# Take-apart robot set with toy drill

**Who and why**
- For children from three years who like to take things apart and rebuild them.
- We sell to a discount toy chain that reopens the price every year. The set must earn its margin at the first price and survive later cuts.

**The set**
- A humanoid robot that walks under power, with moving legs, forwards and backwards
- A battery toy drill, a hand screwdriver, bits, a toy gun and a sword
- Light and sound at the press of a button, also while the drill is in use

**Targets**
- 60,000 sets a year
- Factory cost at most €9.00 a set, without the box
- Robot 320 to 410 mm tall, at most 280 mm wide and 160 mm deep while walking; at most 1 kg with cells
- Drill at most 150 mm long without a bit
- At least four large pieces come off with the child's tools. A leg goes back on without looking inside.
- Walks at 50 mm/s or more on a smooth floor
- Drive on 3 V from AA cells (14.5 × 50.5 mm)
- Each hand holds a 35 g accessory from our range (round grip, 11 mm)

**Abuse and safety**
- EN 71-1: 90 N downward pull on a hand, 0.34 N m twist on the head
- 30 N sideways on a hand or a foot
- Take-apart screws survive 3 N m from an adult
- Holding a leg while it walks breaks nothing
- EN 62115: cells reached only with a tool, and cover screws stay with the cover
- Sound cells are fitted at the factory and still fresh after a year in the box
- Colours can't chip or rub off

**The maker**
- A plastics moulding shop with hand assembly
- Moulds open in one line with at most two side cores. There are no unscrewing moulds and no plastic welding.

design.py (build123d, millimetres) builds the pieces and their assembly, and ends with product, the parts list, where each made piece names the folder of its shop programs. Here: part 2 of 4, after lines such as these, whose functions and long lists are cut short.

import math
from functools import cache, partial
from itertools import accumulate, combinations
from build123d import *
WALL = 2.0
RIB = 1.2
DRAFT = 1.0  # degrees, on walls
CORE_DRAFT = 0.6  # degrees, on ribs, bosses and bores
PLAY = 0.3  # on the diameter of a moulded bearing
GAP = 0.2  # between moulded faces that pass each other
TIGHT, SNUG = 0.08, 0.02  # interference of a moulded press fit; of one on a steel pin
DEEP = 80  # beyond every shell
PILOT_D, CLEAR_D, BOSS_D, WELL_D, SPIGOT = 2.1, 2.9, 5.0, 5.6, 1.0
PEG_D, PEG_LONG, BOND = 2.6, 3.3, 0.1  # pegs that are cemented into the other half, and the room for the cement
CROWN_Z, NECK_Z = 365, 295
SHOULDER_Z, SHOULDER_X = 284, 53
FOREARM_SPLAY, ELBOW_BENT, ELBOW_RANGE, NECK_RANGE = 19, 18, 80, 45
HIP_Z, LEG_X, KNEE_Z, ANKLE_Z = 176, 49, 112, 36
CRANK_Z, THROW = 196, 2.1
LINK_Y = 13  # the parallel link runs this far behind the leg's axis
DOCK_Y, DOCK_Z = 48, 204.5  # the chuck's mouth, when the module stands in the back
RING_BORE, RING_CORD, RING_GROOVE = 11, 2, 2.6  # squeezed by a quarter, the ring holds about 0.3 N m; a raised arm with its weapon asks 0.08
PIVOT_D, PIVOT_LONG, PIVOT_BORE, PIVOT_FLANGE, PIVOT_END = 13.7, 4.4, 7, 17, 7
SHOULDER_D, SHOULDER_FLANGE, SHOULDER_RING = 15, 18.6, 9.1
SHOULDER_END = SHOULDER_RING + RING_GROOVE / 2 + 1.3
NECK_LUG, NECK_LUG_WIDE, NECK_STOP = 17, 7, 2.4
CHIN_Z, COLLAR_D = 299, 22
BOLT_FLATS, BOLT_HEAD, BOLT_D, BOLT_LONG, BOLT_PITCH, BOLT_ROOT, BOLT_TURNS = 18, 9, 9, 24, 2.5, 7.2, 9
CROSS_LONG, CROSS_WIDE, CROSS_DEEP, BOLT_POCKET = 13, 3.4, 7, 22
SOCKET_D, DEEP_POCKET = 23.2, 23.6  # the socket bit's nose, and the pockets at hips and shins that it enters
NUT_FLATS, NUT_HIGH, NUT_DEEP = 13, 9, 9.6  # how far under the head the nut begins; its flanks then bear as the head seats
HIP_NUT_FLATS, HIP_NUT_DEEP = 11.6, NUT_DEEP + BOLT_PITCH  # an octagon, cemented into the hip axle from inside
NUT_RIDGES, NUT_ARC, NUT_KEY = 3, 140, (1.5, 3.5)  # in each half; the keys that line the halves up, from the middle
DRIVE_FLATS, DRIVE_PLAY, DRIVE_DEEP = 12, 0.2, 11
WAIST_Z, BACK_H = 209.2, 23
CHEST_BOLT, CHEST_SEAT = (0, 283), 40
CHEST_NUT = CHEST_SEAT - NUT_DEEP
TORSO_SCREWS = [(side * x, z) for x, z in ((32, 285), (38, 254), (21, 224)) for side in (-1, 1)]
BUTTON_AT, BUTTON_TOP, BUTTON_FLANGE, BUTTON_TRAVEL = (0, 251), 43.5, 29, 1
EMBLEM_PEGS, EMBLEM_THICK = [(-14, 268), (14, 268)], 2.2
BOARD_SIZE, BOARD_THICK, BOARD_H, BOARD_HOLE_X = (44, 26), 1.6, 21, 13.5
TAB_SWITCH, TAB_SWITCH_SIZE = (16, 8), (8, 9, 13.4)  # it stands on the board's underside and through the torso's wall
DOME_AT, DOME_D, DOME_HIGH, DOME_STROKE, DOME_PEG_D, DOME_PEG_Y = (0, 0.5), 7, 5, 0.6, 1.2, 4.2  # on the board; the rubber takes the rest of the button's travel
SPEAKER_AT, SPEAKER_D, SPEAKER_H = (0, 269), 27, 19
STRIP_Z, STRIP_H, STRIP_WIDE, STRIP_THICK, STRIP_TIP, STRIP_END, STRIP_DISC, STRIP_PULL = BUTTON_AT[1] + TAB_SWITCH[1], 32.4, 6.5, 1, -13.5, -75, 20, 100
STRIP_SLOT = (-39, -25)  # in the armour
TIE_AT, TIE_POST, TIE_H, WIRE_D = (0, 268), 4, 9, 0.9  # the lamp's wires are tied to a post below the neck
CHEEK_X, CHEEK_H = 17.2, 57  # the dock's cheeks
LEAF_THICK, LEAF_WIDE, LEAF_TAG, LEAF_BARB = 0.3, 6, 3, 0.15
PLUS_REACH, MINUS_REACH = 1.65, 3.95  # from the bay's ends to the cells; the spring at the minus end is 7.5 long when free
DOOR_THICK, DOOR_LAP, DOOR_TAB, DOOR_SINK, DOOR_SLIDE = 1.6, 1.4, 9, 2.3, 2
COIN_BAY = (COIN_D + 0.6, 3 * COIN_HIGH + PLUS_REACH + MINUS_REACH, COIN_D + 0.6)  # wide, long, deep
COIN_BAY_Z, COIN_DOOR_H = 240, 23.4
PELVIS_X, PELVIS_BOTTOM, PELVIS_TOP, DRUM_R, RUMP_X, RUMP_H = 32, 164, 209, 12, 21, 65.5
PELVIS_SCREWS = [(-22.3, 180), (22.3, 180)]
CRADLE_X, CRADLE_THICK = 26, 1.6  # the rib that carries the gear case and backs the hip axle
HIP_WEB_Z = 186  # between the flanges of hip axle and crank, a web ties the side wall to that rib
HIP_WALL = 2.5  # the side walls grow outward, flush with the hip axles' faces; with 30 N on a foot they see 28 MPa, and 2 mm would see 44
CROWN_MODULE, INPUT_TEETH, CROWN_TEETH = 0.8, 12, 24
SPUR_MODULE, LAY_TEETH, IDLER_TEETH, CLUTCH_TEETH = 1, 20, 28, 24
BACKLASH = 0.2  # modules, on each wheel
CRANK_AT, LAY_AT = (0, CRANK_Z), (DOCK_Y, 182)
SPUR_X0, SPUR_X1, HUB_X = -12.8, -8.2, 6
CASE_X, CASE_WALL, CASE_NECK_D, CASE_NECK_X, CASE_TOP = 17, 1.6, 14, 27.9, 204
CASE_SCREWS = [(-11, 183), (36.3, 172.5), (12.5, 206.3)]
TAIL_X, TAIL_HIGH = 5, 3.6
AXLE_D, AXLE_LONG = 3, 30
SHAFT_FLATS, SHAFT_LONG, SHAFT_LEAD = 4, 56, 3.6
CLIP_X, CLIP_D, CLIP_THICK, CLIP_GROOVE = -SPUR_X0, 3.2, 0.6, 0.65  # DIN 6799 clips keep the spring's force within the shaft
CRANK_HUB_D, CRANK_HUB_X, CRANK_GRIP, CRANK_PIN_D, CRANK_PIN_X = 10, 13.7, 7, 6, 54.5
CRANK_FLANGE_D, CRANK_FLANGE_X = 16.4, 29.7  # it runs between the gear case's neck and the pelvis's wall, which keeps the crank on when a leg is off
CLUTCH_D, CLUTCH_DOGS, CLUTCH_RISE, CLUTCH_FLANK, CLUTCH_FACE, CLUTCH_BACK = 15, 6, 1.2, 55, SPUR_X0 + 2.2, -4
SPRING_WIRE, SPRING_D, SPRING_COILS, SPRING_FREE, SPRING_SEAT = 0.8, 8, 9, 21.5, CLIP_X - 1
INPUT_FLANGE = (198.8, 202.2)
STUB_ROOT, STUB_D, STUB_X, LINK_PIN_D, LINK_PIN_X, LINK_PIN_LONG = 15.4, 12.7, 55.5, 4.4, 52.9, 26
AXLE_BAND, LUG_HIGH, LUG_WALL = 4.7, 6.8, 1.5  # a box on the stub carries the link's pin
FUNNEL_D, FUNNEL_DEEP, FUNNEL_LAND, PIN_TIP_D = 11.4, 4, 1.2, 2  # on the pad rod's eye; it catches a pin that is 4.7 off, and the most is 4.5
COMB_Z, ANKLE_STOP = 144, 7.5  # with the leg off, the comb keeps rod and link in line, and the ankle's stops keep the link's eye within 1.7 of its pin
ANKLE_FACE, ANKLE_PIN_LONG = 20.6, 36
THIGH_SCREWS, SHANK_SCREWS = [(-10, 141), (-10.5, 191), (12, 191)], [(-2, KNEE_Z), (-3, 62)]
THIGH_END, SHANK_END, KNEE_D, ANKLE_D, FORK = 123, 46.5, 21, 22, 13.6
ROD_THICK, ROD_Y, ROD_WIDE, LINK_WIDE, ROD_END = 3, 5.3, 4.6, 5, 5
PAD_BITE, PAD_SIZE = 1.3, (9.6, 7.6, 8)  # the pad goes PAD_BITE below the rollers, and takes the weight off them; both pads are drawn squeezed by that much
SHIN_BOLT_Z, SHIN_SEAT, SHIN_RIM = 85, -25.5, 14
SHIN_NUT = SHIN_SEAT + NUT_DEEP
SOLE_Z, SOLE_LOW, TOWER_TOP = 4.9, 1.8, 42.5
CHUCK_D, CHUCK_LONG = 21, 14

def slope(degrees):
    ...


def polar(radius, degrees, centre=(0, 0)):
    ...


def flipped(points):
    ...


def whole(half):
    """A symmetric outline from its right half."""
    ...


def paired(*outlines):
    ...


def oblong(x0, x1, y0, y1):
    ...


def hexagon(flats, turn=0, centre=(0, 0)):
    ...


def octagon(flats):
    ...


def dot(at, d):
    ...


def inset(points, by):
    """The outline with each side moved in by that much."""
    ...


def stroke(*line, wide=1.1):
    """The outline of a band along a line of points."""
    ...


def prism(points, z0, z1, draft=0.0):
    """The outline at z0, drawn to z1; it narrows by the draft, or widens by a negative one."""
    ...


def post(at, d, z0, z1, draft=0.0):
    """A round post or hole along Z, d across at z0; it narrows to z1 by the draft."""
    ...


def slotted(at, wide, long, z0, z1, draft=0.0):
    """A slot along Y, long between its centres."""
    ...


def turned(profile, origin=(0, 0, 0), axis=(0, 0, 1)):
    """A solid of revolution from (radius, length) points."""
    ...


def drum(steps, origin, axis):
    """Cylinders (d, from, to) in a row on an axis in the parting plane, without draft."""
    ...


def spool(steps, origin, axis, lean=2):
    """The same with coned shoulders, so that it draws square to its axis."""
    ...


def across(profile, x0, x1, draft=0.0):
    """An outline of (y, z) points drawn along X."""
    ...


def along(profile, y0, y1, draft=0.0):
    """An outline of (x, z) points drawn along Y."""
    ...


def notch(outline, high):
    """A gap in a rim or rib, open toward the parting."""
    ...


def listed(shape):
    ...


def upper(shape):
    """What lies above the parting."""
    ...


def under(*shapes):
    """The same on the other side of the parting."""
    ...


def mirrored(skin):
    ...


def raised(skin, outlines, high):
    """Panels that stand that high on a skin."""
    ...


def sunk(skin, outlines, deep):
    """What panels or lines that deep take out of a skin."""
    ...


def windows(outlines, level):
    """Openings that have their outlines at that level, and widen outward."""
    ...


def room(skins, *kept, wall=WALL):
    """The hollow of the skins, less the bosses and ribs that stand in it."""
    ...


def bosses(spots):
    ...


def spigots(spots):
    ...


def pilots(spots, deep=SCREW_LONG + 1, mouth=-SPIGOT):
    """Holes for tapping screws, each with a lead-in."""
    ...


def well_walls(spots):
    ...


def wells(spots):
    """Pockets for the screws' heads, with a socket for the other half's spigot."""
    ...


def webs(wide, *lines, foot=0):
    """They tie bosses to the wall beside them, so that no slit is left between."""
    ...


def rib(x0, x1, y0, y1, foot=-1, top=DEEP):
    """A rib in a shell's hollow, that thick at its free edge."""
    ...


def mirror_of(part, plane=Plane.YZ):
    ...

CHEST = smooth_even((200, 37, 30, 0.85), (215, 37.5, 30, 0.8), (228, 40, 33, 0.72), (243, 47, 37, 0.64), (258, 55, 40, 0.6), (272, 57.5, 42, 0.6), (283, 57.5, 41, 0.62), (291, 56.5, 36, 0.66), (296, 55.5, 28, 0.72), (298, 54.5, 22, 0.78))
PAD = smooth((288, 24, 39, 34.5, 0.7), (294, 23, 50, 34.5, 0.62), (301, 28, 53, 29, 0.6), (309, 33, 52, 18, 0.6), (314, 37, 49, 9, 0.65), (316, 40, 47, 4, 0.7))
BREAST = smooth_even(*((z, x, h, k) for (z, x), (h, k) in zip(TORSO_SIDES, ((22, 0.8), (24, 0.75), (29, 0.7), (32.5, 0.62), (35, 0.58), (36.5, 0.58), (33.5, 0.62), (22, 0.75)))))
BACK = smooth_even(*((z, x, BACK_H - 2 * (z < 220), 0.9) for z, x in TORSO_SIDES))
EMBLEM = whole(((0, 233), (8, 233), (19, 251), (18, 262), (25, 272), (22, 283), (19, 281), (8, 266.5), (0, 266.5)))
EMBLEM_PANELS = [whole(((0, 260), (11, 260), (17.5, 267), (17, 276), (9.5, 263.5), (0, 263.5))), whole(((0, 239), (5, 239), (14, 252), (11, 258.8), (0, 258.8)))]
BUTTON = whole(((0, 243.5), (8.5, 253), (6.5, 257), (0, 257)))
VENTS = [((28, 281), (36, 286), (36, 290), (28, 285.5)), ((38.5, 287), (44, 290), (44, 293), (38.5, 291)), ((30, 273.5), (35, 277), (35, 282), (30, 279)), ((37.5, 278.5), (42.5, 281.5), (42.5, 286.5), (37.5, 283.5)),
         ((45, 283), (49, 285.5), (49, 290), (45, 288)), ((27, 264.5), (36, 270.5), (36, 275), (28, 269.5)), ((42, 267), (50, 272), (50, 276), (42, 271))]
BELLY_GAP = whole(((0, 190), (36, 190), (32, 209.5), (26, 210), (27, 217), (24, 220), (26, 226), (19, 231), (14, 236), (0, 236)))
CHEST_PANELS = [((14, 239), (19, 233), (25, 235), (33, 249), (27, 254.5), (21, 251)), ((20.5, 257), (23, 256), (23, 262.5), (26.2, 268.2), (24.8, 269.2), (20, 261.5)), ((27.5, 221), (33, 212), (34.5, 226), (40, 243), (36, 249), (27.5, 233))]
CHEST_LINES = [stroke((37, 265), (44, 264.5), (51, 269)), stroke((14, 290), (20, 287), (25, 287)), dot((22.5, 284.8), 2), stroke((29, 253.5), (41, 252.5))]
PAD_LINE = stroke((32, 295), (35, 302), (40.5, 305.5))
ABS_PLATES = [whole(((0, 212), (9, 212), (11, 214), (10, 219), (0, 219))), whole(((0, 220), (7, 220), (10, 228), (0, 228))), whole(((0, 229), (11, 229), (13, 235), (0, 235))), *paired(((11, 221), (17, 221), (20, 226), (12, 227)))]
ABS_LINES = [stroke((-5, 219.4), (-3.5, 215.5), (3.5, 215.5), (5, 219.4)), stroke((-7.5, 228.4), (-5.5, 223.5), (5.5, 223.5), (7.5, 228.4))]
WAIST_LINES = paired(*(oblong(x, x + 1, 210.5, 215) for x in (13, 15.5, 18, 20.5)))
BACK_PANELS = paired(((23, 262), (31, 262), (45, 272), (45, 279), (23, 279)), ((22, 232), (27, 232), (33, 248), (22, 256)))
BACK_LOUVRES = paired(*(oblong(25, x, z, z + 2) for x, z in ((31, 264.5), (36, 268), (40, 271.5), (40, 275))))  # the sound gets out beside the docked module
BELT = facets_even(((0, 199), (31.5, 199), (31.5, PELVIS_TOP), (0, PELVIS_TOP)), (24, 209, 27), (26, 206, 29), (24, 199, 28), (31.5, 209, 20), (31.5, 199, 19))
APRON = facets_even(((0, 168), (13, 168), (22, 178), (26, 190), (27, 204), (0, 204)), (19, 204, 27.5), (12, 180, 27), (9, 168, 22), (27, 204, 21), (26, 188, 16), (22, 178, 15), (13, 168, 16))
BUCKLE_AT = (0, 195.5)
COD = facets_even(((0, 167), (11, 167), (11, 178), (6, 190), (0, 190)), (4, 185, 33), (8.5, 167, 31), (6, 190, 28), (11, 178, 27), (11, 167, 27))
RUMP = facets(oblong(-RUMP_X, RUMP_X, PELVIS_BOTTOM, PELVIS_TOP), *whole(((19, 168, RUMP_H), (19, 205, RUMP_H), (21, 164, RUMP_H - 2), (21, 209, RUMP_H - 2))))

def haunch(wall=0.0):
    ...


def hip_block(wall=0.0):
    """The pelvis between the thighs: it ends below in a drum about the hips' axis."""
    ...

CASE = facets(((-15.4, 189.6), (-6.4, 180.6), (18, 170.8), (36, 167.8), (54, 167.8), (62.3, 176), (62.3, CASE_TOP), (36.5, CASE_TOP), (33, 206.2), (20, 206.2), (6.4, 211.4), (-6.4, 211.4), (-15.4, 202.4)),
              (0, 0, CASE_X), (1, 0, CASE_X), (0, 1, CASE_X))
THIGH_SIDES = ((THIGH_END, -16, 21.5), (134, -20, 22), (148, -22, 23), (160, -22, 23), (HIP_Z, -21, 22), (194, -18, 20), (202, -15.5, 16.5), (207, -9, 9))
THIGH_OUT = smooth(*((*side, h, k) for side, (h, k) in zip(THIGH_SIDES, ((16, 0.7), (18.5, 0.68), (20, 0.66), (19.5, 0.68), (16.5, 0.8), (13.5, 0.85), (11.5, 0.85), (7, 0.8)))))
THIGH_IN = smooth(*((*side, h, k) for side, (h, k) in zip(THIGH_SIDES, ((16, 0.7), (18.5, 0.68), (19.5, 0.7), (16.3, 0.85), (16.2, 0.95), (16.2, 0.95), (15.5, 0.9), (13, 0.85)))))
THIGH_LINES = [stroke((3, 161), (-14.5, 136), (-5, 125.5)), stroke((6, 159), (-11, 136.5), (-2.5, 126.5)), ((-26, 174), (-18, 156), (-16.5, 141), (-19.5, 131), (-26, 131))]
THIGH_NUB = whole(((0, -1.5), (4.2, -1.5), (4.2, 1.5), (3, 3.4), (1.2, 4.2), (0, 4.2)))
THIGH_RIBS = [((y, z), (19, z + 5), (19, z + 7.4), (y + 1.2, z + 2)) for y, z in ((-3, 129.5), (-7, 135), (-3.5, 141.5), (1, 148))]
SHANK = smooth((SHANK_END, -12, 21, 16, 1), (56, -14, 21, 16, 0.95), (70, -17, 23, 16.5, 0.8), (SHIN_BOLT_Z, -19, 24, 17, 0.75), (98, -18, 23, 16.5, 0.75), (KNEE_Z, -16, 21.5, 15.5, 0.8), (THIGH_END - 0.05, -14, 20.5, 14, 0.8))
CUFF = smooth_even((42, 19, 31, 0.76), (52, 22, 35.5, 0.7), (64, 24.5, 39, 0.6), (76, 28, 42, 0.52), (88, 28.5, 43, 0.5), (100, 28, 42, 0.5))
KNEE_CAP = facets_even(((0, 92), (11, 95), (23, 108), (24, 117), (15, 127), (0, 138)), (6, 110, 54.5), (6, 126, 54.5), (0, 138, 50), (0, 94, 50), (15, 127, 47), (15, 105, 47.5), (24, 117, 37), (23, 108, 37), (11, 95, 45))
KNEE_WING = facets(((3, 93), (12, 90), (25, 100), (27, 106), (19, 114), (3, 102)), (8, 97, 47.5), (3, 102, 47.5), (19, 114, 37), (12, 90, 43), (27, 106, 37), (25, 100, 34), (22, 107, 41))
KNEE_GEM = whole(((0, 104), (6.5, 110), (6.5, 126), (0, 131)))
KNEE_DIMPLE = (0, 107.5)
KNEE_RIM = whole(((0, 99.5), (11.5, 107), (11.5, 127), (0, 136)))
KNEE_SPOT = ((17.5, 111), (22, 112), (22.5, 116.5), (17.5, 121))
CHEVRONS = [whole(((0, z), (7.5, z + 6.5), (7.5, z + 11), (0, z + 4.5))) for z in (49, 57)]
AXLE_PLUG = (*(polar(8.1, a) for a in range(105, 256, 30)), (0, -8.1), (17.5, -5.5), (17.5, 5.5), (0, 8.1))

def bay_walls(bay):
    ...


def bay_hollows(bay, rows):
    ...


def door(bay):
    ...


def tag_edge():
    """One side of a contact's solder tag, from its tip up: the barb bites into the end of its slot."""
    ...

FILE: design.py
def make_spring_contact(cell_d):
    plate, tip = (*tag_edge()[:-1], (4.3, 0), (4.3, cell_d / 2 + 4.3)), MINUS_REACH + GAP
    with BuildPart() as contact:
        add(along((*plate, *flipped(plate)), 0, LEAF_THICK))
        add(turned([(3.4, LEAF_THICK), (4, LEAF_THICK), (1.9, tip), (0.5, tip), (0.5, tip - 0.5), (1.6, tip - 0.5)], (0, 0, cell_d / 2), (0, 1, 0)))
    return contact.part


def make_coin_door():
    return door(COIN_BAY)


COIN_BAY_AT = Pos(3, COIN_BAY_Z, COIN_DOOR_H - DOOR_THICK - COIN_BAY[2]) * Rot(0, 0, -90)
COIN_ROW = [0]


# ---------------------------------------------------------------- torso
def pivot_sleeves():
    """Where the walls are thickened round the neck and the shoulders, and the ribs that the shoulders' rings rub in."""
    wide = PIVOT_D + PLAY + 2 * WALL
    yield rib(-wide / 2, wide / 2, NECK_Z - PIVOT_LONG + 0.2, NECK_Z)
    for side in (-1, 1):
        for near, far in ((0, PIVOT_LONG - 0.2), (SHOULDER_RING - RING_GROOVE / 2, SHOULDER_RING + RING_GROOVE / 2)):
            yield prism(oblong(side * (SHOULDER_X - far), side * (SHOULDER_X - near), SHOULDER_Z - SHOULDER_D / 2 - WALL, NECK_Z), -1, DEEP, -CORE_DRAFT)


def pivot_seats():
    neck_seat = [(PIVOT_D + PLAY, -3, PIVOT_LONG), (PIVOT_FLANGE + 0.6, PIVOT_LONG, PIVOT_END + 0.3)]
    shoulder_seat = [(SHOULDER_D + PLAY, -3, PIVOT_LONG), (SHOULDER_FLANGE + 0.6, PIVOT_LONG, PIVOT_END + 0.3), (PIVOT_D + PLAY, PIVOT_END + 0.3, SHOULDER_END + 1)]
    return [spool(neck_seat, (0, NECK_Z, 0), (0, -1, 0), 0), *(spool(shoulder_seat, (side * SHOULDER_X, SHOULDER_Z, 0), (-side, 0, 0), 0) for side in (-1, 1))]


def waist_hooks():
    """They pass through the pelvis's top and catch under it."""
    under_top = PELVIS_TOP - WALL - 0.3
    hook = ((21.5, under_top - 2), (28.5, under_top - 2), (28.5, under_top), (24, under_top), (24, WAIST_Z + 1), (21.5, WAIST_Z + 1))
    return [prism(outline, 0, 9, CORE_DRAFT) for outline in paired(hook)]


def waist_gap():
    return notch(oblong(-19, 19, WAIST_Z - 3, WAIST_Z + 3.5), 17.6)


def board_screws():
    return [(BUTTON_AT[0] + side * BOARD_HOLE_X, BUTTON_AT[1]) for side in (-1, 1)]


def make_torso_front():
    inside = [*bosses(TORSO_SCREWS), *pivot_sleeves(), *(post(at, BOSS_D, BOARD_H, DEEP, -CORE_DRAFT) for at in board_screws()), post(TIE_AT, TIE_POST, TIE_H - 4, DEEP, -CORE_DRAFT),
              prism(hexagon(NUT_FLATS + 3, 0, CHEST_BOLT), CHEST_NUT - NUT_HIGH, DEEP, -CORE_DRAFT), prism(inset(BUTTON, -1.8), BUTTON_FLANGE, DEEP, -CORE_DRAFT)]
    long, wide = (size / 2 + GAP for size in TAB_SWITCH_SIZE[:2])
    switch = oblong(-TAB_SWITCH[0] - long, long - TAB_SWITCH[0], STRIP_Z - wide, STRIP_Z + wide)
    with BuildPart() as torso:
        add([BREAST(), *waist_hooks(), post(CHEST_BOLT, 17, 20, CHEST_SEAT - WALL, DRAFT)])
        add(prism(oblong(switch[0][0] - 7, switch[0][0] + 1, STRIP_Z - 3, STRIP_Z + 3), 25, STRIP_H, DRAFT))
        add(raised(BREAST, ABS_PLATES, 2))
        add(sunk(BREAST, WAIST_LINES, 0.6) + sunk(BREAST, ABS_LINES, -1.5), mode=Mode.SUBTRACT)
        add(room([BREAST], *inside), mode=Mode.SUBTRACT)
        add(spigots(TORSO_SCREWS))
        add([*pivot_seats(), waist_gap(), *pilots(TORSO_SCREWS, 20), *pilots(board_screws(), 8, BOARD_H)], mode=Mode.SUBTRACT)
        add([prism(hexagon(NUT_FLATS + BOND, 0, CHEST_BOLT), CHEST_NUT, CHEST_NUT - NUT_HIGH - 1, -CORE_DRAFT), post(CHEST_BOLT, BOLT_D + 0.6, 15, DEEP, -CORE_DRAFT), *windows([inset(BUTTON, -0.3), switch], BUTTON_FLANGE)], mode=Mode.SUBTRACT)
    return torso.part


def latch_holes():
    """Through the dock's cheeks, for the studs on the barrel."""
    window = [(DOCK_Z + y, -DOCK_Y - x) for x, y in stud_window()]
    return [across(window, side * (CHEEK_X - 1), side * 90, -CORE_DRAFT) for side in (1, -1)]


def make_torso_back():
    lug_x = math.hypot(NECK_LUG, NECK_LUG_WIDE / 2) * math.sin(math.radians(NECK_RANGE) + math.atan2(NECK_LUG_WIDE / 2, NECK_LUG)) + 0.05
    neck_stops = [rib(x, x + NECK_STOP, NECK_Z - PIVOT_END - 0.4, NECK_Z, 5) for x in (lug_x, -lug_x - NECK_STOP)]
    inside = [*well_walls(TORSO_SCREWS), *pivot_sleeves(), *neck_stops, *(COIN_BAY_AT * s for s in bay_walls(COIN_BAY)),
              post(SPEAKER_AT, SPEAKER_D + 2.6, SPEAKER_H - 2.5, DEEP, -CORE_DRAFT) - post(SPEAKER_AT, SPEAKER_D - 2, 0, DEEP, CORE_DRAFT)]
    cheek = across(((244, 10), (292, 10), (292, 46), (284, CHEEK_H), (264, CHEEK_H), (244, 28)), -DEEP, DEEP)
    plan = ((CHEEK_X - 0.2, 244.5), (CHEEK_X + 2.4, 244.5), (CHEEK_X + 2.4, 272), (CHEEK_X + 3.6, 277), (CHEEK_X + 3.6, 291.5), (CHEEK_X + 1, 291.5), (CHEEK_X + 1, 277), (CHEEK_X - 0.2, 272))  # they flare, to lead the studs in
    slots = [oblong(-half, half, SPEAKER_AT[1] + y - 0.8, SPEAKER_AT[1] + y + 0.8) for y, half in ((-8, 7), (-4, 10), (0, 11), (4, 10), (8, 7))]
    with BuildPart() as torso:
        add([BACK(), *waist_hooks()])
        add([cheek & prism(outline, 15, DEEP, 0.55) for outline in paired(plan)])
        add(raised(BACK, BACK_PANELS, 1.2))
        add(room([BACK], *inside), mode=Mode.SUBTRACT)
        add([*pivot_seats(), waist_gap(), *wells(TORSO_SCREWS), post(SPEAKER_AT, SPEAKER_D + GAP, 10, SPEAKER_H), *windows(slots + BACK_LOUVRES, BACK_H)], mode=Mode.SUBTRACT)
        add([COIN_BAY_AT * s for s in bay_hollows(COIN_BAY, COIN_ROW)], mode=Mode.SUBTRACT)
        add(under(*latch_holes()), mode=Mode.SUBTRACT)
    return mirror_of(torso.part, Plane.XY)


def make_chest_armour():
    skins = [CHEST, PAD, mirrored(PAD)]
    hem = across(((190, -2), (222, -2), (219, 11), (206, 23), (206, DEEP), (190, DEEP)), -DEEP, DEEP)
    slot = oblong(*STRIP_SLOT, STRIP_Z - STRIP_WIDE / 2 - GAP, STRIP_Z + STRIP_WIDE / 2 + GAP)
    with BuildPart() as armour:
        add([skin() for skin in skins] + [post(CHEST_BOLT, BOLT_POCKET + 4.4, 20, CHEST_SEAT + 2.8, DRAFT)])
        add(raised(CHEST, paired(*CHEST_PANELS), 1))
        add(sunk(CHEST, paired(*CHEST_LINES), 0.5) + sunk(PAD, [PAD_LINE], 0.5) + sunk(mirrored(PAD), [flipped(PAD_LINE)], 0.5), mode=Mode.SUBTRACT)
        add(room(skins, post(CHEST_BOLT, BOLT_POCKET + 3, CHEST_SEAT - WALL, DEEP)), mode=Mode.SUBTRACT)
        add([hem, *windows([BELLY_GAP], 25), post(CHEST_BOLT, BOLT_POCKET + 1, 15, CHEST_SEAT - WALL, DRAFT)], mode=Mode.SUBTRACT)
        add(windows([*paired(*VENTS), slot, inset(BUTTON, -0.5)], 32), mode=Mode.SUBTRACT)
        add([post(CHEST_BOLT, BOLT_POCKET, CHEST_SEAT, DEEP, -DRAFT), post(CHEST_BOLT, BOLT_D + 0.6, 0, DEEP), *(post(at, PEG_D + BOND, 0, DEEP) for at in EMBLEM_PEGS)], mode=Mode.SUBTRACT)
        add([drum([(COLLAR_D + 1, NECK_Z - 2, CHIN_Z + 1)], (0, 0, 0), (0, 1, 0)), *(drum([(COLLAR_D - 1, 50, 70)], (0, SHOULDER_Z, 0), (side, 0, 0)) for side in (-1, 1))], mode=Mode.SUBTRACT)
    return armour.part


def make_emblem():
    with BuildPart() as emblem:
        add(raised(CHEST, [EMBLEM], EMBLEM_THICK) + raised(CHEST, EMBLEM_PANELS, EMBLEM_THICK + 0.8))
        add(CHEST(-0.1), mode=Mode.SUBTRACT)
        add([post(at, PEG_D, 41.5, 38.1) for at in EMBLEM_PEGS])
        add(windows([inset(BUTTON, -0.3)], 38), mode=Mode.SUBTRACT)
    return emblem.part


def make_button():
    foot, middle = BOARD_H + BUTTON_TRAVEL, (BUTTON_AT[0], BUTTON_AT[1] + DOME_AT[1])
    with BuildPart() as button:
        add([prism(BUTTON, BUTTON_FLANGE - 1, BUTTON_TOP, CORE_DRAFT), prism(inset(BUTTON, -1.4), BUTTON_FLANGE, foot, CORE_DRAFT)])
        add([prism(inset(BUTTON, 1.3), foot, BUTTON_TOP - 1.6, CORE_DRAFT), prism(inset(BUTTON, -0.1), foot - 1, BUTTON_FLANGE - 1.4, CORE_DRAFT)], mode=Mode.SUBTRACT)
        add(post(middle, 2.6, BOARD_H + DOME_HIGH, BUTTON_TOP - 1, -CORE_DRAFT))
        add(post(middle, 2.2, BUTTON_TOP, BUTTON_TOP - 0.6, 30), mode=Mode.SUBTRACT)
    return button.part


def make_try_me_strip():
    with BuildPart() as strip:
        with BuildSketch():
            Rectangle(STRIP_TIP - STRIP_END, STRIP_WIDE, align=(Align.MIN, Align.CENTER))
            Circle(STRIP_DISC / 2)
        extrude(amount=STRIP_THICK)
    return strip.part


# ---------------------------------------------------------------- pelvis
def cradle_ribs():
    cradles = [rib(x0, x1, PELVIS_BOTTOM, CRANK_Z + 8.6) for x0, x1 in ((CRADLE_X, CRADLE_X + CRADLE_THICK), (-CRADLE_X - CRADLE_THICK, -CRADLE_X))]
    hip_webs = [rib(x0, x1, HIP_WEB_Z, HIP_WEB_Z + RIB) for x0, x1 in ((CRADLE_X, PELVIS_X), (-PELVIS_X, -CRADLE_X))]
    return cradles + hip_webs


def pelvis_gaps(waist_h):
    """For the waist's hooks, the gear case, the cranks and the hip axles."""
    top = [notch(oblong(-24.3, 24.3, PELVIS_TOP - 3.2, PELVIS_TOP + 2), 9.2), notch(oblong(-18, 18, PELVIS_TOP - 3.2, PELVIS_TOP + 2), waist_h)]
    sides = [drum([(CASE_NECK_D + GAP, CRADLE_X - 1, PELVIS_X + 2)], (0, CRANK_Z, 0), (side, 0, 0)) for side in (-1, 1)]
    plug = [(HIP_Z + v, y) for y, v in inset(AXLE_PLUG, -0.1)]
    return top + sides, plug


def make_pelvis_front():
    skins = [hip_block, BELT, APRON, COD]
    gaps, plug = pelvis_gaps(14)
    with BuildPart() as pelvis:
        add([skin() for skin in skins])
        add(raised(APRON, [whole(((0, 190.5), (5, 190.5), (9.5, 200), (0, 200))), *paired(((12, 180), (15, 179), (22.3, 200), (18.3, 200)))], 1.2))
        add(sunk(APRON, paired(stroke((15.5, 198), (12.5, 187.5), (8.5, 187.5)), stroke((12.5, 198), (10.5, 191))), 0.5), mode=Mode.SUBTRACT)
        add(sunk(BELT, [stroke((-28, 204), (-12, 204), (-9, 202), (9, 202), (12, 204), (28, 204)), whole(((0, 207), (8, 207), (10, 210), (0, 210)))], 0.6), mode=Mode.SUBTRACT)
        add(sunk(COD, paired(((3.5, 169), (7, 169), (5, 172))), 0.5), mode=Mode.SUBTRACT)
        add(listed((post(BUCKLE_AT, 5.6, 20, 40) - post(BUCKLE_AT, 3.2, 20, 40)) - APRON(-0.7)), mode=Mode.SUBTRACT)
        add(room(skins, *bosses(PELVIS_SCREWS), *cradle_ribs()), mode=Mode.SUBTRACT)
        add(spigots(PELVIS_SCREWS))
        add([*gaps, *pilots(PELVIS_SCREWS, 11), *(across([(z, -y) for z, y in plug], side * 29, side * 34) for side in (-1, 1))], mode=Mode.SUBTRACT)
    return pelvis.part


def make_pelvis_back():
    skins = [haunch, RUMP]
    gaps, plug = pelvis_gaps(19)
    tail = oblong(-TAIL_X - 0.1, TAIL_X + 0.1, LAY_AT[1] - TAIL_HIGH / 2 - 0.1, LAY_AT[1] + TAIL_HIGH / 2 + 0.1)
    r = CHUCK_D / 2 + 0.4
    chuck_way = [drum([(2 * r, DOCK_Z, PELVIS_TOP + 1)], (0, 0, DOCK_Y), (0, 1, 0)), along(whole(((r + 0.8, -1), (r - 0.05, DOCK_Y))), DOCK_Z, PELVIS_TOP + 1)]
    with BuildPart() as pelvis:
        add([skin() for skin in skins])
        add(sunk(RUMP, [oblong(-14, 14, z, z + 1.5) for z in (171, 175, 190, 194, 198)], 0.5), mode=Mode.SUBTRACT)
        add(room(skins, *well_walls(PELVIS_SCREWS), *cradle_ribs(), *webs(6, *(((x, z), (math.copysign(CRADLE_X + 0.5, x), z)) for x, z in PELVIS_SCREWS))), mode=Mode.SUBTRACT)
        add([*gaps, *wells(PELVIS_SCREWS), *windows([tail], RUMP_H - WALL), *(across(plug, side * 29, side * 34) for side in (-1, 1))], mode=Mode.SUBTRACT)
        add(chuck_way, mode=Mode.SUBTRACT)
    return mirror_of(pelvis.part, Plane.XY)


# ---------------------------------------------------------------- gears
def toothed(teeth, module, z0, z1, shift=0.0):
    """An involute wheel of 20 degrees; one tooth points along +X."""
    pitch, pressure = module * teeth / 2, math.radians(20)
    base, root, tip = pitch * math.cos(pressure), pitch - module * (1.25 - shift), pitch + module * (1 + shift)

    def half(radius):
        roll = math.acos(min(base / radius, 1))
        return math.degrees((math.pi / 2 + 2 * shift * math.tan(pressure) - BACKLASH) / teeth + math.tan(pressure) - pressure - math.tan(roll) + roll)

    edges = []
    for k in range(teeth):
        up, down = ([polar(r, 360 * k / teeth + side * half(r)) for r in (root, pitch + module * shift, tip)] for side in (-1, 1))
        edges += [Edge.make_three_point_arc(*up), Edge.make_line(up[2], down[2]), Edge.make_three_point_arc(*down[::-1]), Edge.make_line(down[0], polar(root, 360 * (k + 1) / teeth - half(root)))]
    return Solid.extrude(Pos(0, 0, z0) * Face(Wire(edges)), (0, 0, z1 - z0))


def meshing(teeth, turn, toward, other_teeth):
    """How far the other wheel is turned, if it stands in the direction toward."""
    return toward + 180 + (180 - (turn - toward) * teeth) / other_teeth


def face_teeth(count, inner, outer, z):
    """Teeth on a wheel's face; inner and outer are (radius, half width at the root, at the tip, height)."""
    sections = [Wire.make_polygon([(r, -root, z), (r, root, z), (r, tip, z + high), (r, -tip, z + high)]) for r, root, tip, high in (inner, outer)]
    tooth = Solid.make_loft(sections, ruled=True)
    return [Rot(0, 0, 360 * k / count) * tooth for k in range(count)]


TRAIN_ANGLE = math.degrees(math.atan2(LAY_AT[1] - CRANK_Z, LAY_AT[0]))
IDLER_AT = polar(SPUR_MODULE * (CLUTCH_TEETH + IDLER_TEETH) / 2, TRAIN_ANGLE, CRANK_AT)
INPUT_R, CROWN_R = CROWN_MODULE * INPUT_TEETH / 2, CROWN_MODULE * CROWN_TEETH / 2
CROWN_FLOOR = -INPUT_R - 1.3 * CROWN_MODULE


def make_input_pinion():
    low, (under_flange, over_flange) = LAY_AT[1] + CROWN_R - 1.2, INPUT_FLANGE
    with BuildPart() as pinion:
        add(toothed(INPUT_TEETH, CROWN_MODULE, low, low + 5.4))
        add(turned([(0, low + 5.4), (5.9, low + 5.4), (6, under_flange), (8.5, under_flange), (8.5, over_flange), (7.1, over_flange), (7.1, DOCK_Z), (0, DOCK_Z)]))
        add(prism(hexagon(DRIVE_FLATS + DRIVE_PLAY), DOCK_Z, DOCK_Z + DRIVE_DEEP - 2, CORE_DRAFT))
        add(prism(hexagon(DRIVE_FLATS), DOCK_Z + DRIVE_DEEP - 2, DOCK_Z + DRIVE_DEEP - 1.2, 40))
        add(turned([(0, low + 1.5), (1.6, low + 1.5), (1.8, low + 7), (3.9, low + 8), (4.2, DOCK_Z + DRIVE_DEEP), (0, DOCK_Z + DRIVE_DEEP)]), mode=Mode.SUBTRACT)
    return pinion.part


def hub(z0, z1, d=6.4):
    return post((0, 0), d, z0, z1, CORE_DRAFT)


def axle_bore():
    return post((0, 0), AXLE_D + 0.1, SPUR_X0, HUB_X, -CORE_DRAFT)

def dished(radius, z0, z1):
    """Cores a wheel out between hub and rim."""
    return post((0, 0), 2 * radius, z0, z1, DRAFT) - post((0, 0), 7.4, z0, z1, -DRAFT)


def make_crown_gear():
    with BuildPart() as gear:
        add([toothed(LAY_TEETH, SPUR_MODULE, SPUR_X0, SPUR_X1 + 0.4), post((0, 0), 2 * CROWN_R + 4.4, SPUR_X1 + 0.4, CROWN_FLOOR), hub(CROWN_FLOOR, HUB_X)])
        add(face_teeth(CROWN_TEETH, (CROWN_R - 0.1, 0.9, 0.3, 1.75), (CROWN_R + 1.5, 1.3, 0.15, 1.6), CROWN_FLOOR))
        add([axle_bore(), dished(6.8, SPUR_X0, SPUR_X1 + 0.4)], mode=Mode.SUBTRACT)
    return gear.part


def make_idler_gear():
    with BuildPart() as gear:
        add([toothed(IDLER_TEETH, SPUR_MODULE, SPUR_X0, SPUR_X1), hub(SPUR_X1, HUB_X)])
        add([axle_bore(), dished(10.6, SPUR_X0, SPUR_X1 - 1.8)], mode=Mode.SUBTRACT)
    return gear.part


def clutch_dogs(z, way):
    """Against 8.5 N of spring they ride over at 0.05 N m greased, and 0.07 dry; walking asks 0.02, and the stalled motor gives 0.11."""
    run = CLUTCH_RISE * slope(CLUTCH_FLANK)
    return face_teeth(CLUTCH_DOGS, *((r, r * slope(15) + run / 2 - 0.03, r * slope(15) - run / 2 - 0.03, way * (CLUTCH_RISE - 0.05)) for r in (4.6, CLUTCH_D / 2 - 0.6)), z)


def make_clutch_gear():
    """It is the clutch's sliding half: its round bore carries no torque, so it gives way freely along the shaft."""
    face = CLUTCH_FACE + CLUTCH_RISE
    with BuildPart() as gear:
        add([toothed(CLUTCH_TEETH, SPUR_MODULE, SPUR_X0, SPUR_X1), post((0, 0), CLUTCH_D + 5.4, SPUR_X1, face + WALL), post((0, 0), SPRING_D + 1.4, face + WALL, CLUTCH_BACK, DRAFT)])
        add([post((0, 0), SHAFT_FLATS / math.cos(math.radians(30)) + 0.2, SPUR_X0, 0), post((0, 0), CLUTCH_D + 1.6, SPUR_X0, face, DRAFT)], mode=Mode.SUBTRACT)
        add(clutch_dogs(face, -1))
    return gear.part


def make_clutch_disc():
    """It lies in the gear's dish against the clip, and drives the shaft by its hexagon."""
    with BuildPart() as disc:
        add([post((0, 0), CLUTCH_D, SPUR_X0, CLUTCH_FACE), post((0, 0), 8, CLUTCH_FACE, CLUTCH_FACE + CLUTCH_RISE - GAP), *(Rot(0, 0, 180 / CLUTCH_DOGS) * dog for dog in clutch_dogs(CLUTCH_FACE, 1))])
        add(prism(hexagon(SHAFT_FLATS + 0.05), SPUR_X0, 0), mode=Mode.SUBTRACT)
    return disc.part


def make_clutch_spring():
    with BuildPart() as spring:
        with BuildSketch():
            Circle(SPRING_D / 2)
            Circle(SPRING_D / 2 - SPRING_WIRE, mode=Mode.SUBTRACT)
        extrude(amount=SPRING_SEAT - CLUTCH_BACK)
    return spring.part


def make_crank_shaft():
    end, r = SHAFT_LONG / 2, SHAFT_FLATS
    half = [(r, CLIP_X - CLIP_GROOVE + CLIP_THICK), (CLIP_D / 2, CLIP_X - CLIP_GROOVE + CLIP_THICK), (CLIP_D / 2, CLIP_X + CLIP_THICK), (r, CLIP_X + CLIP_THICK), (r, end - r + SHAFT_LEAD / 2), (SHAFT_LEAD / 2, end), (0, end)]
    with BuildPart() as shaft:
        with BuildSketch():
            RegularPolygon(SHAFT_FLATS / 2, 6, major_radius=False)
        extrude(amount=end, both=True)
        add(turned([*half, *((x, -z) for x, z in reversed(half))]), mode=Mode.INTERSECT)
    return shaft.part


def make_crank():
    """The pin's cone finds the pad rod's funnel, wherever the motor has stopped."""
    web, pin_root, flange, r = CASE_NECK_X + GAP, PELVIS_X - 0.4, CRANK_FLANGE_D / 2, CRANK_PIN_D / 2
    floor = SHAFT_LONG / 2 + GAP
    with BuildPart() as crank:
        add(turned([(0, CRANK_HUB_X), (CRANK_HUB_D / 2 - 0.6, CRANK_HUB_X), (CRANK_HUB_D / 2 - 0.16, CRANK_HUB_X + 0.5), (CRANK_HUB_D / 2, web), (flange, web), (flange, CRANK_FLANGE_X), (6.5, CRANK_FLANGE_X), (6.5, pin_root), (0, pin_root)]))
        add(turned([(0, web), (r, web), (r, pin_root), (r - 0.19, LEG_X + FUNNEL_LAND), (PIN_TIP_D / 2 + 0.2, CRANK_PIN_X - 0.4), (PIN_TIP_D / 2 - 0.4, CRANK_PIN_X), (0, CRANK_PIN_X)], (0, THROW, 0)))
        add([prism(hexagon(SHAFT_FLATS - TIGHT), floor, floor - CRANK_GRIP), prism(hexagon(SHAFT_FLATS - TIGHT), floor - CRANK_GRIP, CRANK_HUB_X, -DRAFT)], mode=Mode.SUBTRACT)
        add(post((0, THROW / 2), 1.7, floor, LEG_X - 2, CORE_DRAFT), mode=Mode.SUBTRACT)
    return crank.part


def gear_case(screwed, gear_side):
    """One half: the gears end at gear_side from the parting."""
    under_flange, over_flange = INPUT_FLANGE
    lugs = [post(at, WELL_D + 2 * RIB + 0.6, 0, CASE_X, CORE_DRAFT) for at in CASE_SCREWS]
    inside = [*(well_walls if screwed else bosses)(CASE_SCREWS), *(post(at, 6, gear_side, DEEP, -CORE_DRAFT) for at in (IDLER_AT, LAY_AT)), rib(DOCK_Y - 8.5, 64, under_flange - 1.8, under_flange - 0.4),
              *webs(3.6, (CASE_SCREWS[1], (CASE_SCREWS[1][0], 165)))]
    seat = [(12 + PLAY, under_flange - 3, under_flange - 0.25), (17.6, under_flange - 0.25, over_flange + GAP), (14.2 + PLAY, over_flange + GAP, DOCK_Z + 1)]
    with BuildPart() as case:
        add([CASE(), prism(oblong(61, RUMP_H, LAY_AT[1] - TAIL_HIGH / 2, LAY_AT[1] + TAIL_HIGH / 2), 0, TAIL_X, CORE_DRAFT)])
        add(lugs if screwed else [post(at, BOSS_D + 0.4, 0, CASE_X, CORE_DRAFT) for at in CASE_SCREWS])
        add([post(CRANK_AT, CASE_NECK_D + 2, CASE_X - 1, CRADLE_X - GAP, DRAFT), post(CRANK_AT, CASE_NECK_D, CRADLE_X - 1, CASE_NECK_X, CORE_DRAFT)])
        add(room([CASE], *inside, wall=CASE_WALL), mode=Mode.SUBTRACT)
        add([spool(seat, (DOCK_Y, 0, 0), (0, 1, 0)), post(CRANK_AT, CRANK_HUB_D + PLAY + 0.1, CASE_NECK_X, CRANK_HUB_X, CORE_DRAFT), *(post(at, AXLE_D + 0.02, AXLE_LONG / 2 + GAP, 0, -CORE_DRAFT) for at in (IDLER_AT, LAY_AT))], mode=Mode.SUBTRACT)
        if not screwed:
            add(spigots(CASE_SCREWS))
        add(wells(CASE_SCREWS) if screwed else pilots(CASE_SCREWS, 15), mode=Mode.SUBTRACT)
    return case.part


def make_gear_case_lid():
    return gear_case(True, HUB_X + GAP)


def make_gear_case():
    return mirror_of(gear_case(False, GAP - SPUR_X0), Plane.XY)


# ---------------------------------------------------------------- play screws
def cross(long, wide, centre=(0, 0)):
    quarter = [(long / 2, -wide / 2 + 0.7), (long / 2, wide / 2 - 0.7), (long / 2 - 0.7, wide / 2), (wide / 2 + 0.8, wide / 2), (wide / 2, wide / 2 + 0.8), (wide / 2, long / 2 - 0.7)]
    return tuple(polar(math.hypot(*p), math.degrees(math.atan2(p[1], p[0])) + 45 + 90 * k, centre) for k in range(4) for p in quarter)


def bolt_cores():
    """They form the head's top with the cross, and the tip with the hollow of the shank."""
    top = post((0, 0), BOLT_FLATS + 4, BOLT_HEAD, DEEP) + prism(cross(CROSS_LONG, CROSS_WIDE), BOLT_HEAD, BOLT_HEAD - CROSS_DEEP, 1.5)
    return [top, post((0, 0), BOLT_D, -BOLT_LONG, -DEEP) + post((0, 0), 3.8, -BOLT_LONG, 0, DRAFT)]


def thread_turn(inner, outer, thinner=0.0, degrees=360):
    """One turn of the screw's groove; or so much of a nut's ridge, which is thinner."""
    def half(r):
        return 0.2 + (r - BOLT_ROOT / 2) * slope(30) - thinner / 2

    section = Wire.make_polygon([(inner, 0, -half(inner)), (outer, 0, -half(outer)), (outer, 0, half(outer)), (inner, 0, half(inner))])
    return Solid.sweep(section, Edge.make_helix(BOLT_PITCH, degrees / 360 * BOLT_PITCH, BOLT_D / 2), is_frenet=True)


def make_play_screw():
    root, crest, corner = BOLT_ROOT / 2, BOLT_D / 2, BOLT_FLATS / math.sqrt(3)
    groove = thread_turn(root, crest + 0.2)
    with BuildPart() as screw:
        add(prism(hexagon(BOLT_FLATS), 0, BOLT_HEAD))
        add(turned([(0, 0), (crest + 0.5, 0), (corner + 0.1, 0.3), (corner + 0.1, BOLT_HEAD - 0.6), (corner - 0.6, BOLT_HEAD), (0, BOLT_HEAD)]), mode=Mode.INTERSECT)
        add(Rot(0, 0, 180) * turned([(0, -BOLT_LONG), (root - 0.3, -BOLT_LONG), (crest, 1.2 - BOLT_LONG), (crest, 0), (0, 0)]))
        for k in range(BOLT_TURNS):
            add(Pos(0, 0, (k - 0.5) * BOLT_PITCH - BOLT_LONG) * groove, mode=Mode.SUBTRACT)
        add(bolt_cores(), mode=Mode.SUBTRACT)
    return screw.part


def nut_cores():
    """They form a half's bore, and the notches for the other half's keys."""
    return [post((0, 0), BOLT_D + PLAY, -DEEP, DEEP), along(inset(oblong(-DEEP, DEEP, -NUT_KEY[1], -NUT_KEY[0]), -BOND / 2), -1, 0.9)]


def nut_half(outline):
    """Two like halves are cemented together, and bear on 2.3 turns: at 3 N m that is 21 MPa on the flanks and 11 MPa of shear."""
    # The nut is split along its axis, so that its thread draws from a mould that has no unscrewing core
    corner, end, bore, begin = outline[0][0], NUT_HIGH / 2, (BOLT_D + PLAY) / 2, (180 - NUT_ARC) / 2
    ridge = Pos(0, 0, BOLT_PITCH * (begin / 360 - NUT_RIDGES / 2)) * Rot(0, 0, begin) * thread_turn(BOLT_ROOT / 2 + GAP, bore + 0.2, GAP, NUT_ARC)
    with BuildPart() as nut:
        add(prism(outline, -end, end))
        add(turned([(0, -end), (corner - 0.4, -end), (corner + 0.1, 0.5 - end), (corner + 0.1, end - 0.5), (corner - 0.4, end), (0, end)]), mode=Mode.INTERSECT)
        add(along(oblong(0.5 - corner, corner - 0.5, -end, end), 0, corner + 1, CORE_DRAFT), mode=Mode.INTERSECT)  # flats at the seam leave room for the gate's scar
        add(nut_cores(), mode=Mode.SUBTRACT)
        add([along(key, -0.8, 0) for key in paired(oblong(bore, corner - 0.5, *NUT_KEY))])
        add([Pos(0, 0, k * BOLT_PITCH) * ridge for k in range(NUT_RIDGES)])
    return nut.part


def make_play_nut():
    return nut_half(hexagon(NUT_FLATS))


def make_hip_nut():
    return nut_half(octagon(HIP_NUT_FLATS))


# ---------------------------------------------------------------- legs
def make_hip_axle():
    """The flange's thick band fills the gap between the pelvis's wall and its cradle rib."""
    end, pin_end, r = STUB_X - PELVIS_X, LINK_PIN_X - PELVIS_X, LINK_PIN_D / 2
    shoulder, back = LEG_X - PELVIS_X - ROD_THICK / 2 - GAP, CRADLE_X + CRADLE_THICK + 0.08 - PELVIS_X
    flange, nut_seat = inset(AXLE_PLUG, -1.5), end - HIP_NUT_DEEP

    def lug(less, begin):
        half = LUG_HIGH / 2 - less
        return ((begin, -half), *(polar(half, a, (LINK_Y, 0)) for a in (-67.5, -22.5, 22.5, 67.5)), (begin, half))

    with BuildPart() as axle:
        add([prism(flange, -3.9, -2.3, DRAFT), prism(AXLE_PLUG, -2.3, HIP_WALL - WALL, DRAFT), prism(inset(flange, 0.2), back, -WALL - 0.12) & prism(oblong(-AXLE_BAND, AXLE_BAND, -12, 12), -5, 0)])
        add(turned([(0, 0), (STUB_ROOT / 2, 0), (STUB_ROOT / 2 - 0.15, shoulder - 1), (STUB_D / 2 - 0.15, shoulder), (STUB_D / 2 - 0.24, end - 0.6), (STUB_D / 2 - 0.55, end), (0, end)]))
        add([prism(lug(0, 5), 0, shoulder, CORE_DRAFT), turned([(0, shoulder), (r, shoulder), (r - 0.04, shoulder + ROD_THICK - 0.4), (PIN_TIP_D / 2 - 0.2, pin_end), (0, pin_end)], (LINK_Y, 0, 0))])
        add([prism(octagon(HIP_NUT_FLATS + BOND), nut_seat, -5, -CORE_DRAFT), post((0, 0), BOLT_D + PLAY, nut_seat, end, -CORE_DRAFT)], mode=Mode.SUBTRACT)
        add(prism(lug(LUG_WALL, STUB_ROOT / 2), -5, shoulder - WALL, CORE_DRAFT), mode=Mode.SUBTRACT)
    return axle.part


def knee_neck(more=0.0):
    return oblong(-9 - more, 18 + more, THIGH_END - 4, THIGH_END + 4)


def thigh_shell(skin, *inside):
    comb = [notch(oblong(y - wide / 2 - GAP, y + wide / 2 + GAP, COMB_Z - 2, COMB_Z + 4), ROD_THICK / 2 + GAP) for y, wide in ((ROD_Y, ROD_WIDE + 0.1), (LINK_Y, LINK_WIDE + 0.1))]
    with BuildPart() as thigh:
        add([skin(), *raised(skin, THIGH_RIBS, 0.8)])
        add(sunk(skin, [*THIGH_LINES, oblong(-25, 25, 194.4, 195.5)], 0.45), mode=Mode.SUBTRACT)
        add(room([skin], rib(0, 30, COMB_Z, COMB_Z + RIB), *inside), mode=Mode.SUBTRACT)
        add([notch(knee_neck(0.1), 7.1), *comb], mode=Mode.SUBTRACT)
    return thigh.part


@cache
def make_left_thigh_outer():
    """A collar behind the rod and a rib behind the link back them while the leg is pushed on."""
    floor, hip, backing, bore = STUB_X - LEG_X - 0.3, (0, HIP_Z), ROD_THICK / 2 + GAP, STUB_D - 0.25
    backs = [post(hip, STUB_D + 3.6, backing, DEEP, -DRAFT), rib(8.5, 30, HIP_Z - 8, HIP_Z - 8 + RIB, backing)]
    with BuildPart() as thigh:
        add(thigh_shell(THIGH_OUT, *bosses(THIGH_SCREWS), post(hip, DEEP_POCKET + 2.8, floor - WALL, DEEP, -DRAFT), *backs))
        add(spigots(THIGH_SCREWS))
        add([post(hip, DEEP_POCKET, floor, DEEP, -DRAFT), post(hip, bore, floor - WALL, DEEP), post(hip, bore, floor - WALL, 0, -10), *pilots(THIGH_SCREWS)], mode=Mode.SUBTRACT)
    return thigh.part


@cache
def make_right_thigh_inner():
    """The crank's pin runs in the slot, and swings the leg. The keyhole round the hip takes the axle's lug."""
    top, half = THIGH_SIDES[-1][0], LUG_HIGH / 2 + LINK_Y * slope(ANKLE_STOP)
    keyhole = ((4, 0.6 - half), (LINK_Y + 1.6, -half), (LINK_Y + 3.9, 2.2 - half), (LINK_Y + 3.9, half - 2.2), (LINK_Y + 1.6, half), (4, half - 0.6))
    with BuildPart() as thigh:
        add(thigh_shell(THIGH_IN, *well_walls(THIGH_SCREWS), slotted(CRANK_AT, CRANK_PIN_D + 3, 2 * THROW, 13.3, DEEP)))
        add([prism([(x, top + up) for x, up in THIGH_NUB], 8, 12.4, DRAFT), prism(oblong(-4, 4, top - 1, top + 0.25), 8, 0, CORE_DRAFT)])
        add([post((0, HIP_Z), STUB_ROOT + 0.1, 0, DEEP), slotted(CRANK_AT, CRANK_PIN_D + 0.15, 2 * THROW + 0.4, 0, DEEP), *windows([[(y, HIP_Z + z) for y, z in keyhole]], 14), *wells(THIGH_SCREWS)], mode=Mode.SUBTRACT)
    return thigh.part


def make_left_thigh_inner():
    return mirror_of(make_right_thigh_inner(), Plane.XY)


def make_right_thigh_outer():
    return mirror_of(make_left_thigh_outer(), Plane.XY)


@cache
def shank_shell():
    """The outside, which both halves share; the fork's cheek shuts in the link's pin. The foot's tower meets the roof between the cheeks at each end of its tilt."""
    ankle, flange, ridge = (0, ANKLE_Z), THIGH_END + WALL + 0.15, ANKLE_Z + (TOWER_TOP - ANKLE_Z) / math.cos(math.radians(ANKLE_STOP))
    roof = ((-7.6, SHANK_END + 1.5), *((y, ridge + abs(y) * slope(ANKLE_STOP)) for y in (-7.6, 0, LINK_Y + 3.2)), (LINK_Y + 3.2, SHANK_END + 1.5))
    face = turned([(0, FORK), (ANKLE_D / 2, FORK), (ANKLE_D / 2 - 0.1, ANKLE_FACE - 0.6), (ANKLE_D / 2 - 0.7, ANKLE_FACE), (ANKLE_D / 2 - 2, ANKLE_FACE), (ANKLE_D / 2 - 2.4, ANKLE_FACE - 0.4), (0, ANKLE_FACE - 0.4)], (*ankle, 0))
    with BuildPart() as shank:
        add([SHANK(), post(SHANK_SCREWS[0], KNEE_D, 5, 17.6, DRAFT), prism(knee_neck(), 0, 7, DRAFT), prism(oblong(-11, 15, flange, flange + 2), 0, 9.5, DRAFT)])
        add([prism(((-8, ANKLE_Z), (4, ANKLE_Z - 3), (LINK_Y + 1, ANKLE_Z - 3), (LINK_Y + 2.5, ANKLE_Z), (LINK_Y + 2, 54), (-6, 54)), FORK, 16.4), face, prism(roof, FORK + 0.1, 0, CORE_DRAFT)])
        add(upper(spool([(14, SHIN_SEAT + WALL, SHIN_NUT)], (0, SHIN_BOLT_Z, 0), (1, 0, 0))))
        add([prism(cross(14, 2.6, ankle), ANKLE_FACE - 1.4, ANKLE_FACE + 1), post(SHANK_SCREWS[0], KNEE_D - 4, 17.1, 19) - post(SHANK_SCREWS[0], KNEE_D - 6.4, 17, 20)], mode=Mode.SUBTRACT)
        add(prism((*inset(roof, 1.8)[1:4], (LINK_Y + 1.4, SHANK_END + 3), (-5.8, SHANK_END + 3)), -1, FORK - WALL, DRAFT), mode=Mode.SUBTRACT)
        add((post(ankle, ANKLE_D - 4.4, FORK, ANKLE_FACE - 3, DRAFT) - post(ankle, AXLE_D + 5, FORK, ANKLE_FACE, -DRAFT)) & prism(oblong(-12, 12, 0, TOWER_TOP - 1.5), FORK, ANKLE_FACE, DRAFT), mode=Mode.SUBTRACT)
    return shank.part


def shank_half(*inside):
    nut_box = prism(oblong(-22, SHIN_NUT + NUT_HIGH + 1.6, SHIN_BOLT_Z - 9.4, SHIN_BOLT_Z + 9.4), -1, DEEP, -CORE_DRAFT) - prism(oblong(SHIN_NUT + 1.5, SHIN_NUT + NUT_HIGH - 0.5, SHIN_BOLT_Z - 7.9, SHIN_BOLT_Z + 7.9), -2, DEEP + 1, CORE_DRAFT)
    guides = [rib(2.5, 17, z, z + RIB, ROD_THICK / 2 + GAP) for z in (71, 100)]
    with BuildPart() as shank:
        add(shank_shell())
        add(room([SHANK], nut_box, *guides, *inside), mode=Mode.SUBTRACT)
        add([notch(oblong(-7, 16.4, THIGH_END - 4, THIGH_END + 6), 5.2), notch(oblong(-6, 17.5, TOWER_TOP - 1, SHANK_END + 3), 5), post((0, ANKLE_Z), AXLE_D + 0.05, 0, ANKLE_PIN_LONG / 2 + 0.1)], mode=Mode.SUBTRACT)
        add([across(hexagon(NUT_FLATS + GAP, 0, (SHIN_BOLT_Z, 0)), -30, 0) & prism(oblong(SHIN_NUT, SHIN_NUT + NUT_HIGH + 0.1, 70, 100), 7, -1, -CORE_DRAFT), drum([(BOLT_D + 0.6, -30, -4)], (0, SHIN_BOLT_Z, 0), (1, 0, 0))], mode=Mode.SUBTRACT)
    return shank.part


def make_shank_left():
    with BuildPart() as shank:
        add([shank_half(*bosses(SHANK_SCREWS)), *spigots(SHANK_SCREWS)])
        add(pilots(SHANK_SCREWS, 14), mode=Mode.SUBTRACT)
    return shank.part


def make_shank_right():
    with BuildPart() as shank:
        add(shank_half(*well_walls(SHANK_SCREWS)))
        add(wells(SHANK_SCREWS), mode=Mode.SUBTRACT)
    return mirror_of(shank.part, Plane.XY)


def funnel(at, bore, land, mouth, deep):
    """An eye that opens to both sides, since one moulding serves both legs."""
    return turned([(0, -deep), (mouth / 2, -deep), (bore / 2, -land), (bore / 2, land), (mouth / 2, deep), (0, deep)], (*at, 0))


def make_pad_rod():  # drawn at the middle of its stroke
    stroke_long = 2 * THROW + 0.4
    with BuildPart() as rod:
        with BuildSketch(Plane.XY.offset(-ROD_THICK / 2)):
            Polygon(*stroke((0, CRANK_Z), (0, HIP_Z - 12), (ROD_Y, HIP_Z - 24), (ROD_Y, 54), (0, 44), (0, ROD_END), wide=ROD_WIDE)[::-1], align=None)
            with Locations((0, ROD_END + 2.2)):  # barbs that keep the pad on
                Trapezoid(ROD_WIDE + 1, 1.2, 60, rotation=180)
            with Locations(CRANK_AT):
                Circle(CRANK_PIN_D / 2 + 2)
            for z, pin in ((HIP_Z, STUB_D), (ANKLE_Z, AXLE_D + GAP)):
                with Locations((0, z)):
                    SlotCenterToCenter(stroke_long, pin + 4.4, rotation=90)
                    SlotCenterToCenter(stroke_long, pin, rotation=90, mode=Mode.SUBTRACT)
        extrude(amount=ROD_THICK)
        add([post(CRANK_AT, FUNNEL_D + 1.4, 0, side * FUNNEL_DEEP, DRAFT) for side in (-1, 1)])
        add(funnel(CRANK_AT, CRANK_PIN_D - 0.1, FUNNEL_LAND, FUNNEL_D, FUNNEL_DEEP), mode=Mode.SUBTRACT)
    return rod.part


def make_parallel_link():  # its upper eye catches a pin that is 2.2 off
    with BuildPart() as link:
        with BuildSketch(Plane.XY.offset(-ROD_THICK / 2)):
            with Locations((0, (HIP_Z + ANKLE_Z) / 2)):
                Rectangle(LINK_WIDE, HIP_Z - ANKLE_Z)
            for z, pin in ((HIP_Z, LINK_PIN_D), (ANKLE_Z, AXLE_D)):
                with Locations((0, z)):
                    Circle(pin / 2 + 1.9)
            with Locations((0, ANKLE_Z)):
                Circle(AXLE_D / 2 + 0.05, mode=Mode.SUBTRACT)
        extrude(amount=ROD_THICK)
        add(funnel((0, HIP_Z), LINK_PIN_D + 0.1, 0.7, LINK_PIN_D + 1.6, ROD_THICK / 2), mode=Mode.SUBTRACT)
    return link.part


def make_grip_pad():
    long, wide, high = PAD_SIZE
    with BuildPart() as pad:
        with BuildSketch():
            RectangleRounded(wide, long, 2.5)
        extrude(amount=high, taper=-DRAFT)
        fillet(pad.edges().group_by(Axis.Z)[0], 2)
        add(prism(oblong(0.1 - ROD_THICK / 2, ROD_THICK / 2 - 0.1, 0.1 - ROD_WIDE / 2, ROD_WIDE / 2 - 0.1), ROD_END - THROW + PAD_BITE, high), mode=Mode.SUBTRACT)
    return pad.part


def make_shin_guard():
    """Its rim lies SHIN_RIM behind the leg's axis."""
    skins, bolt, seat = [CUFF, KNEE_CAP, KNEE_WING, mirrored(KNEE_WING)], (0, SHIN_BOLT_Z), SHIN_RIM - SHIN_SEAT
    behind_knee = across(((92, -2), (150, -2), (150, 37.5), (104, 32), (95, 30), (93, 14)), -DEEP, DEEP)
    hem = across(((30, -2), (66, -2), (54, 13), (46, 30), (45, DEEP), (30, DEEP)), -DEEP, DEEP)
    with BuildPart() as guard:
        add([skin() for skin in skins] + [post(bolt, DEEP_POCKET + 3.8, 20, seat + 7.5, DRAFT)])
        add(raised(KNEE_CAP, [KNEE_RIM, *paired(KNEE_SPOT)], 1) + raised(CUFF, CHEVRONS, 1.4))
        add(raised(KNEE_CAP, [KNEE_GEM], 2.2))
        add(sunk(KNEE_CAP, [dot(KNEE_DIMPLE, 2)], -1.6), mode=Mode.SUBTRACT)
        add(room(skins, post(bolt, DEEP_POCKET + 2.6, seat - WALL, DEEP, -DRAFT)), mode=Mode.SUBTRACT)
        add([behind_knee, hem], mode=Mode.SUBTRACT)
        add([post(bolt, DEEP_POCKET, seat, DEEP, -DRAFT), post(bolt, BOLT_D + 0.6, 0, DEEP)], mode=Mode.SUBTRACT)
    return guard.part


# ---------------------------------------------------------------- feet: the cover's rim is at 0
def ankle_holes():
    return [drum([(d, -60, 60)], (0, y, ANKLE_Z - SOLE_Z), (1, 0, 0)) for y, d in ((0, AXLE_D + 0.15), (LINK_Y, AXLE_D - SNUG))]
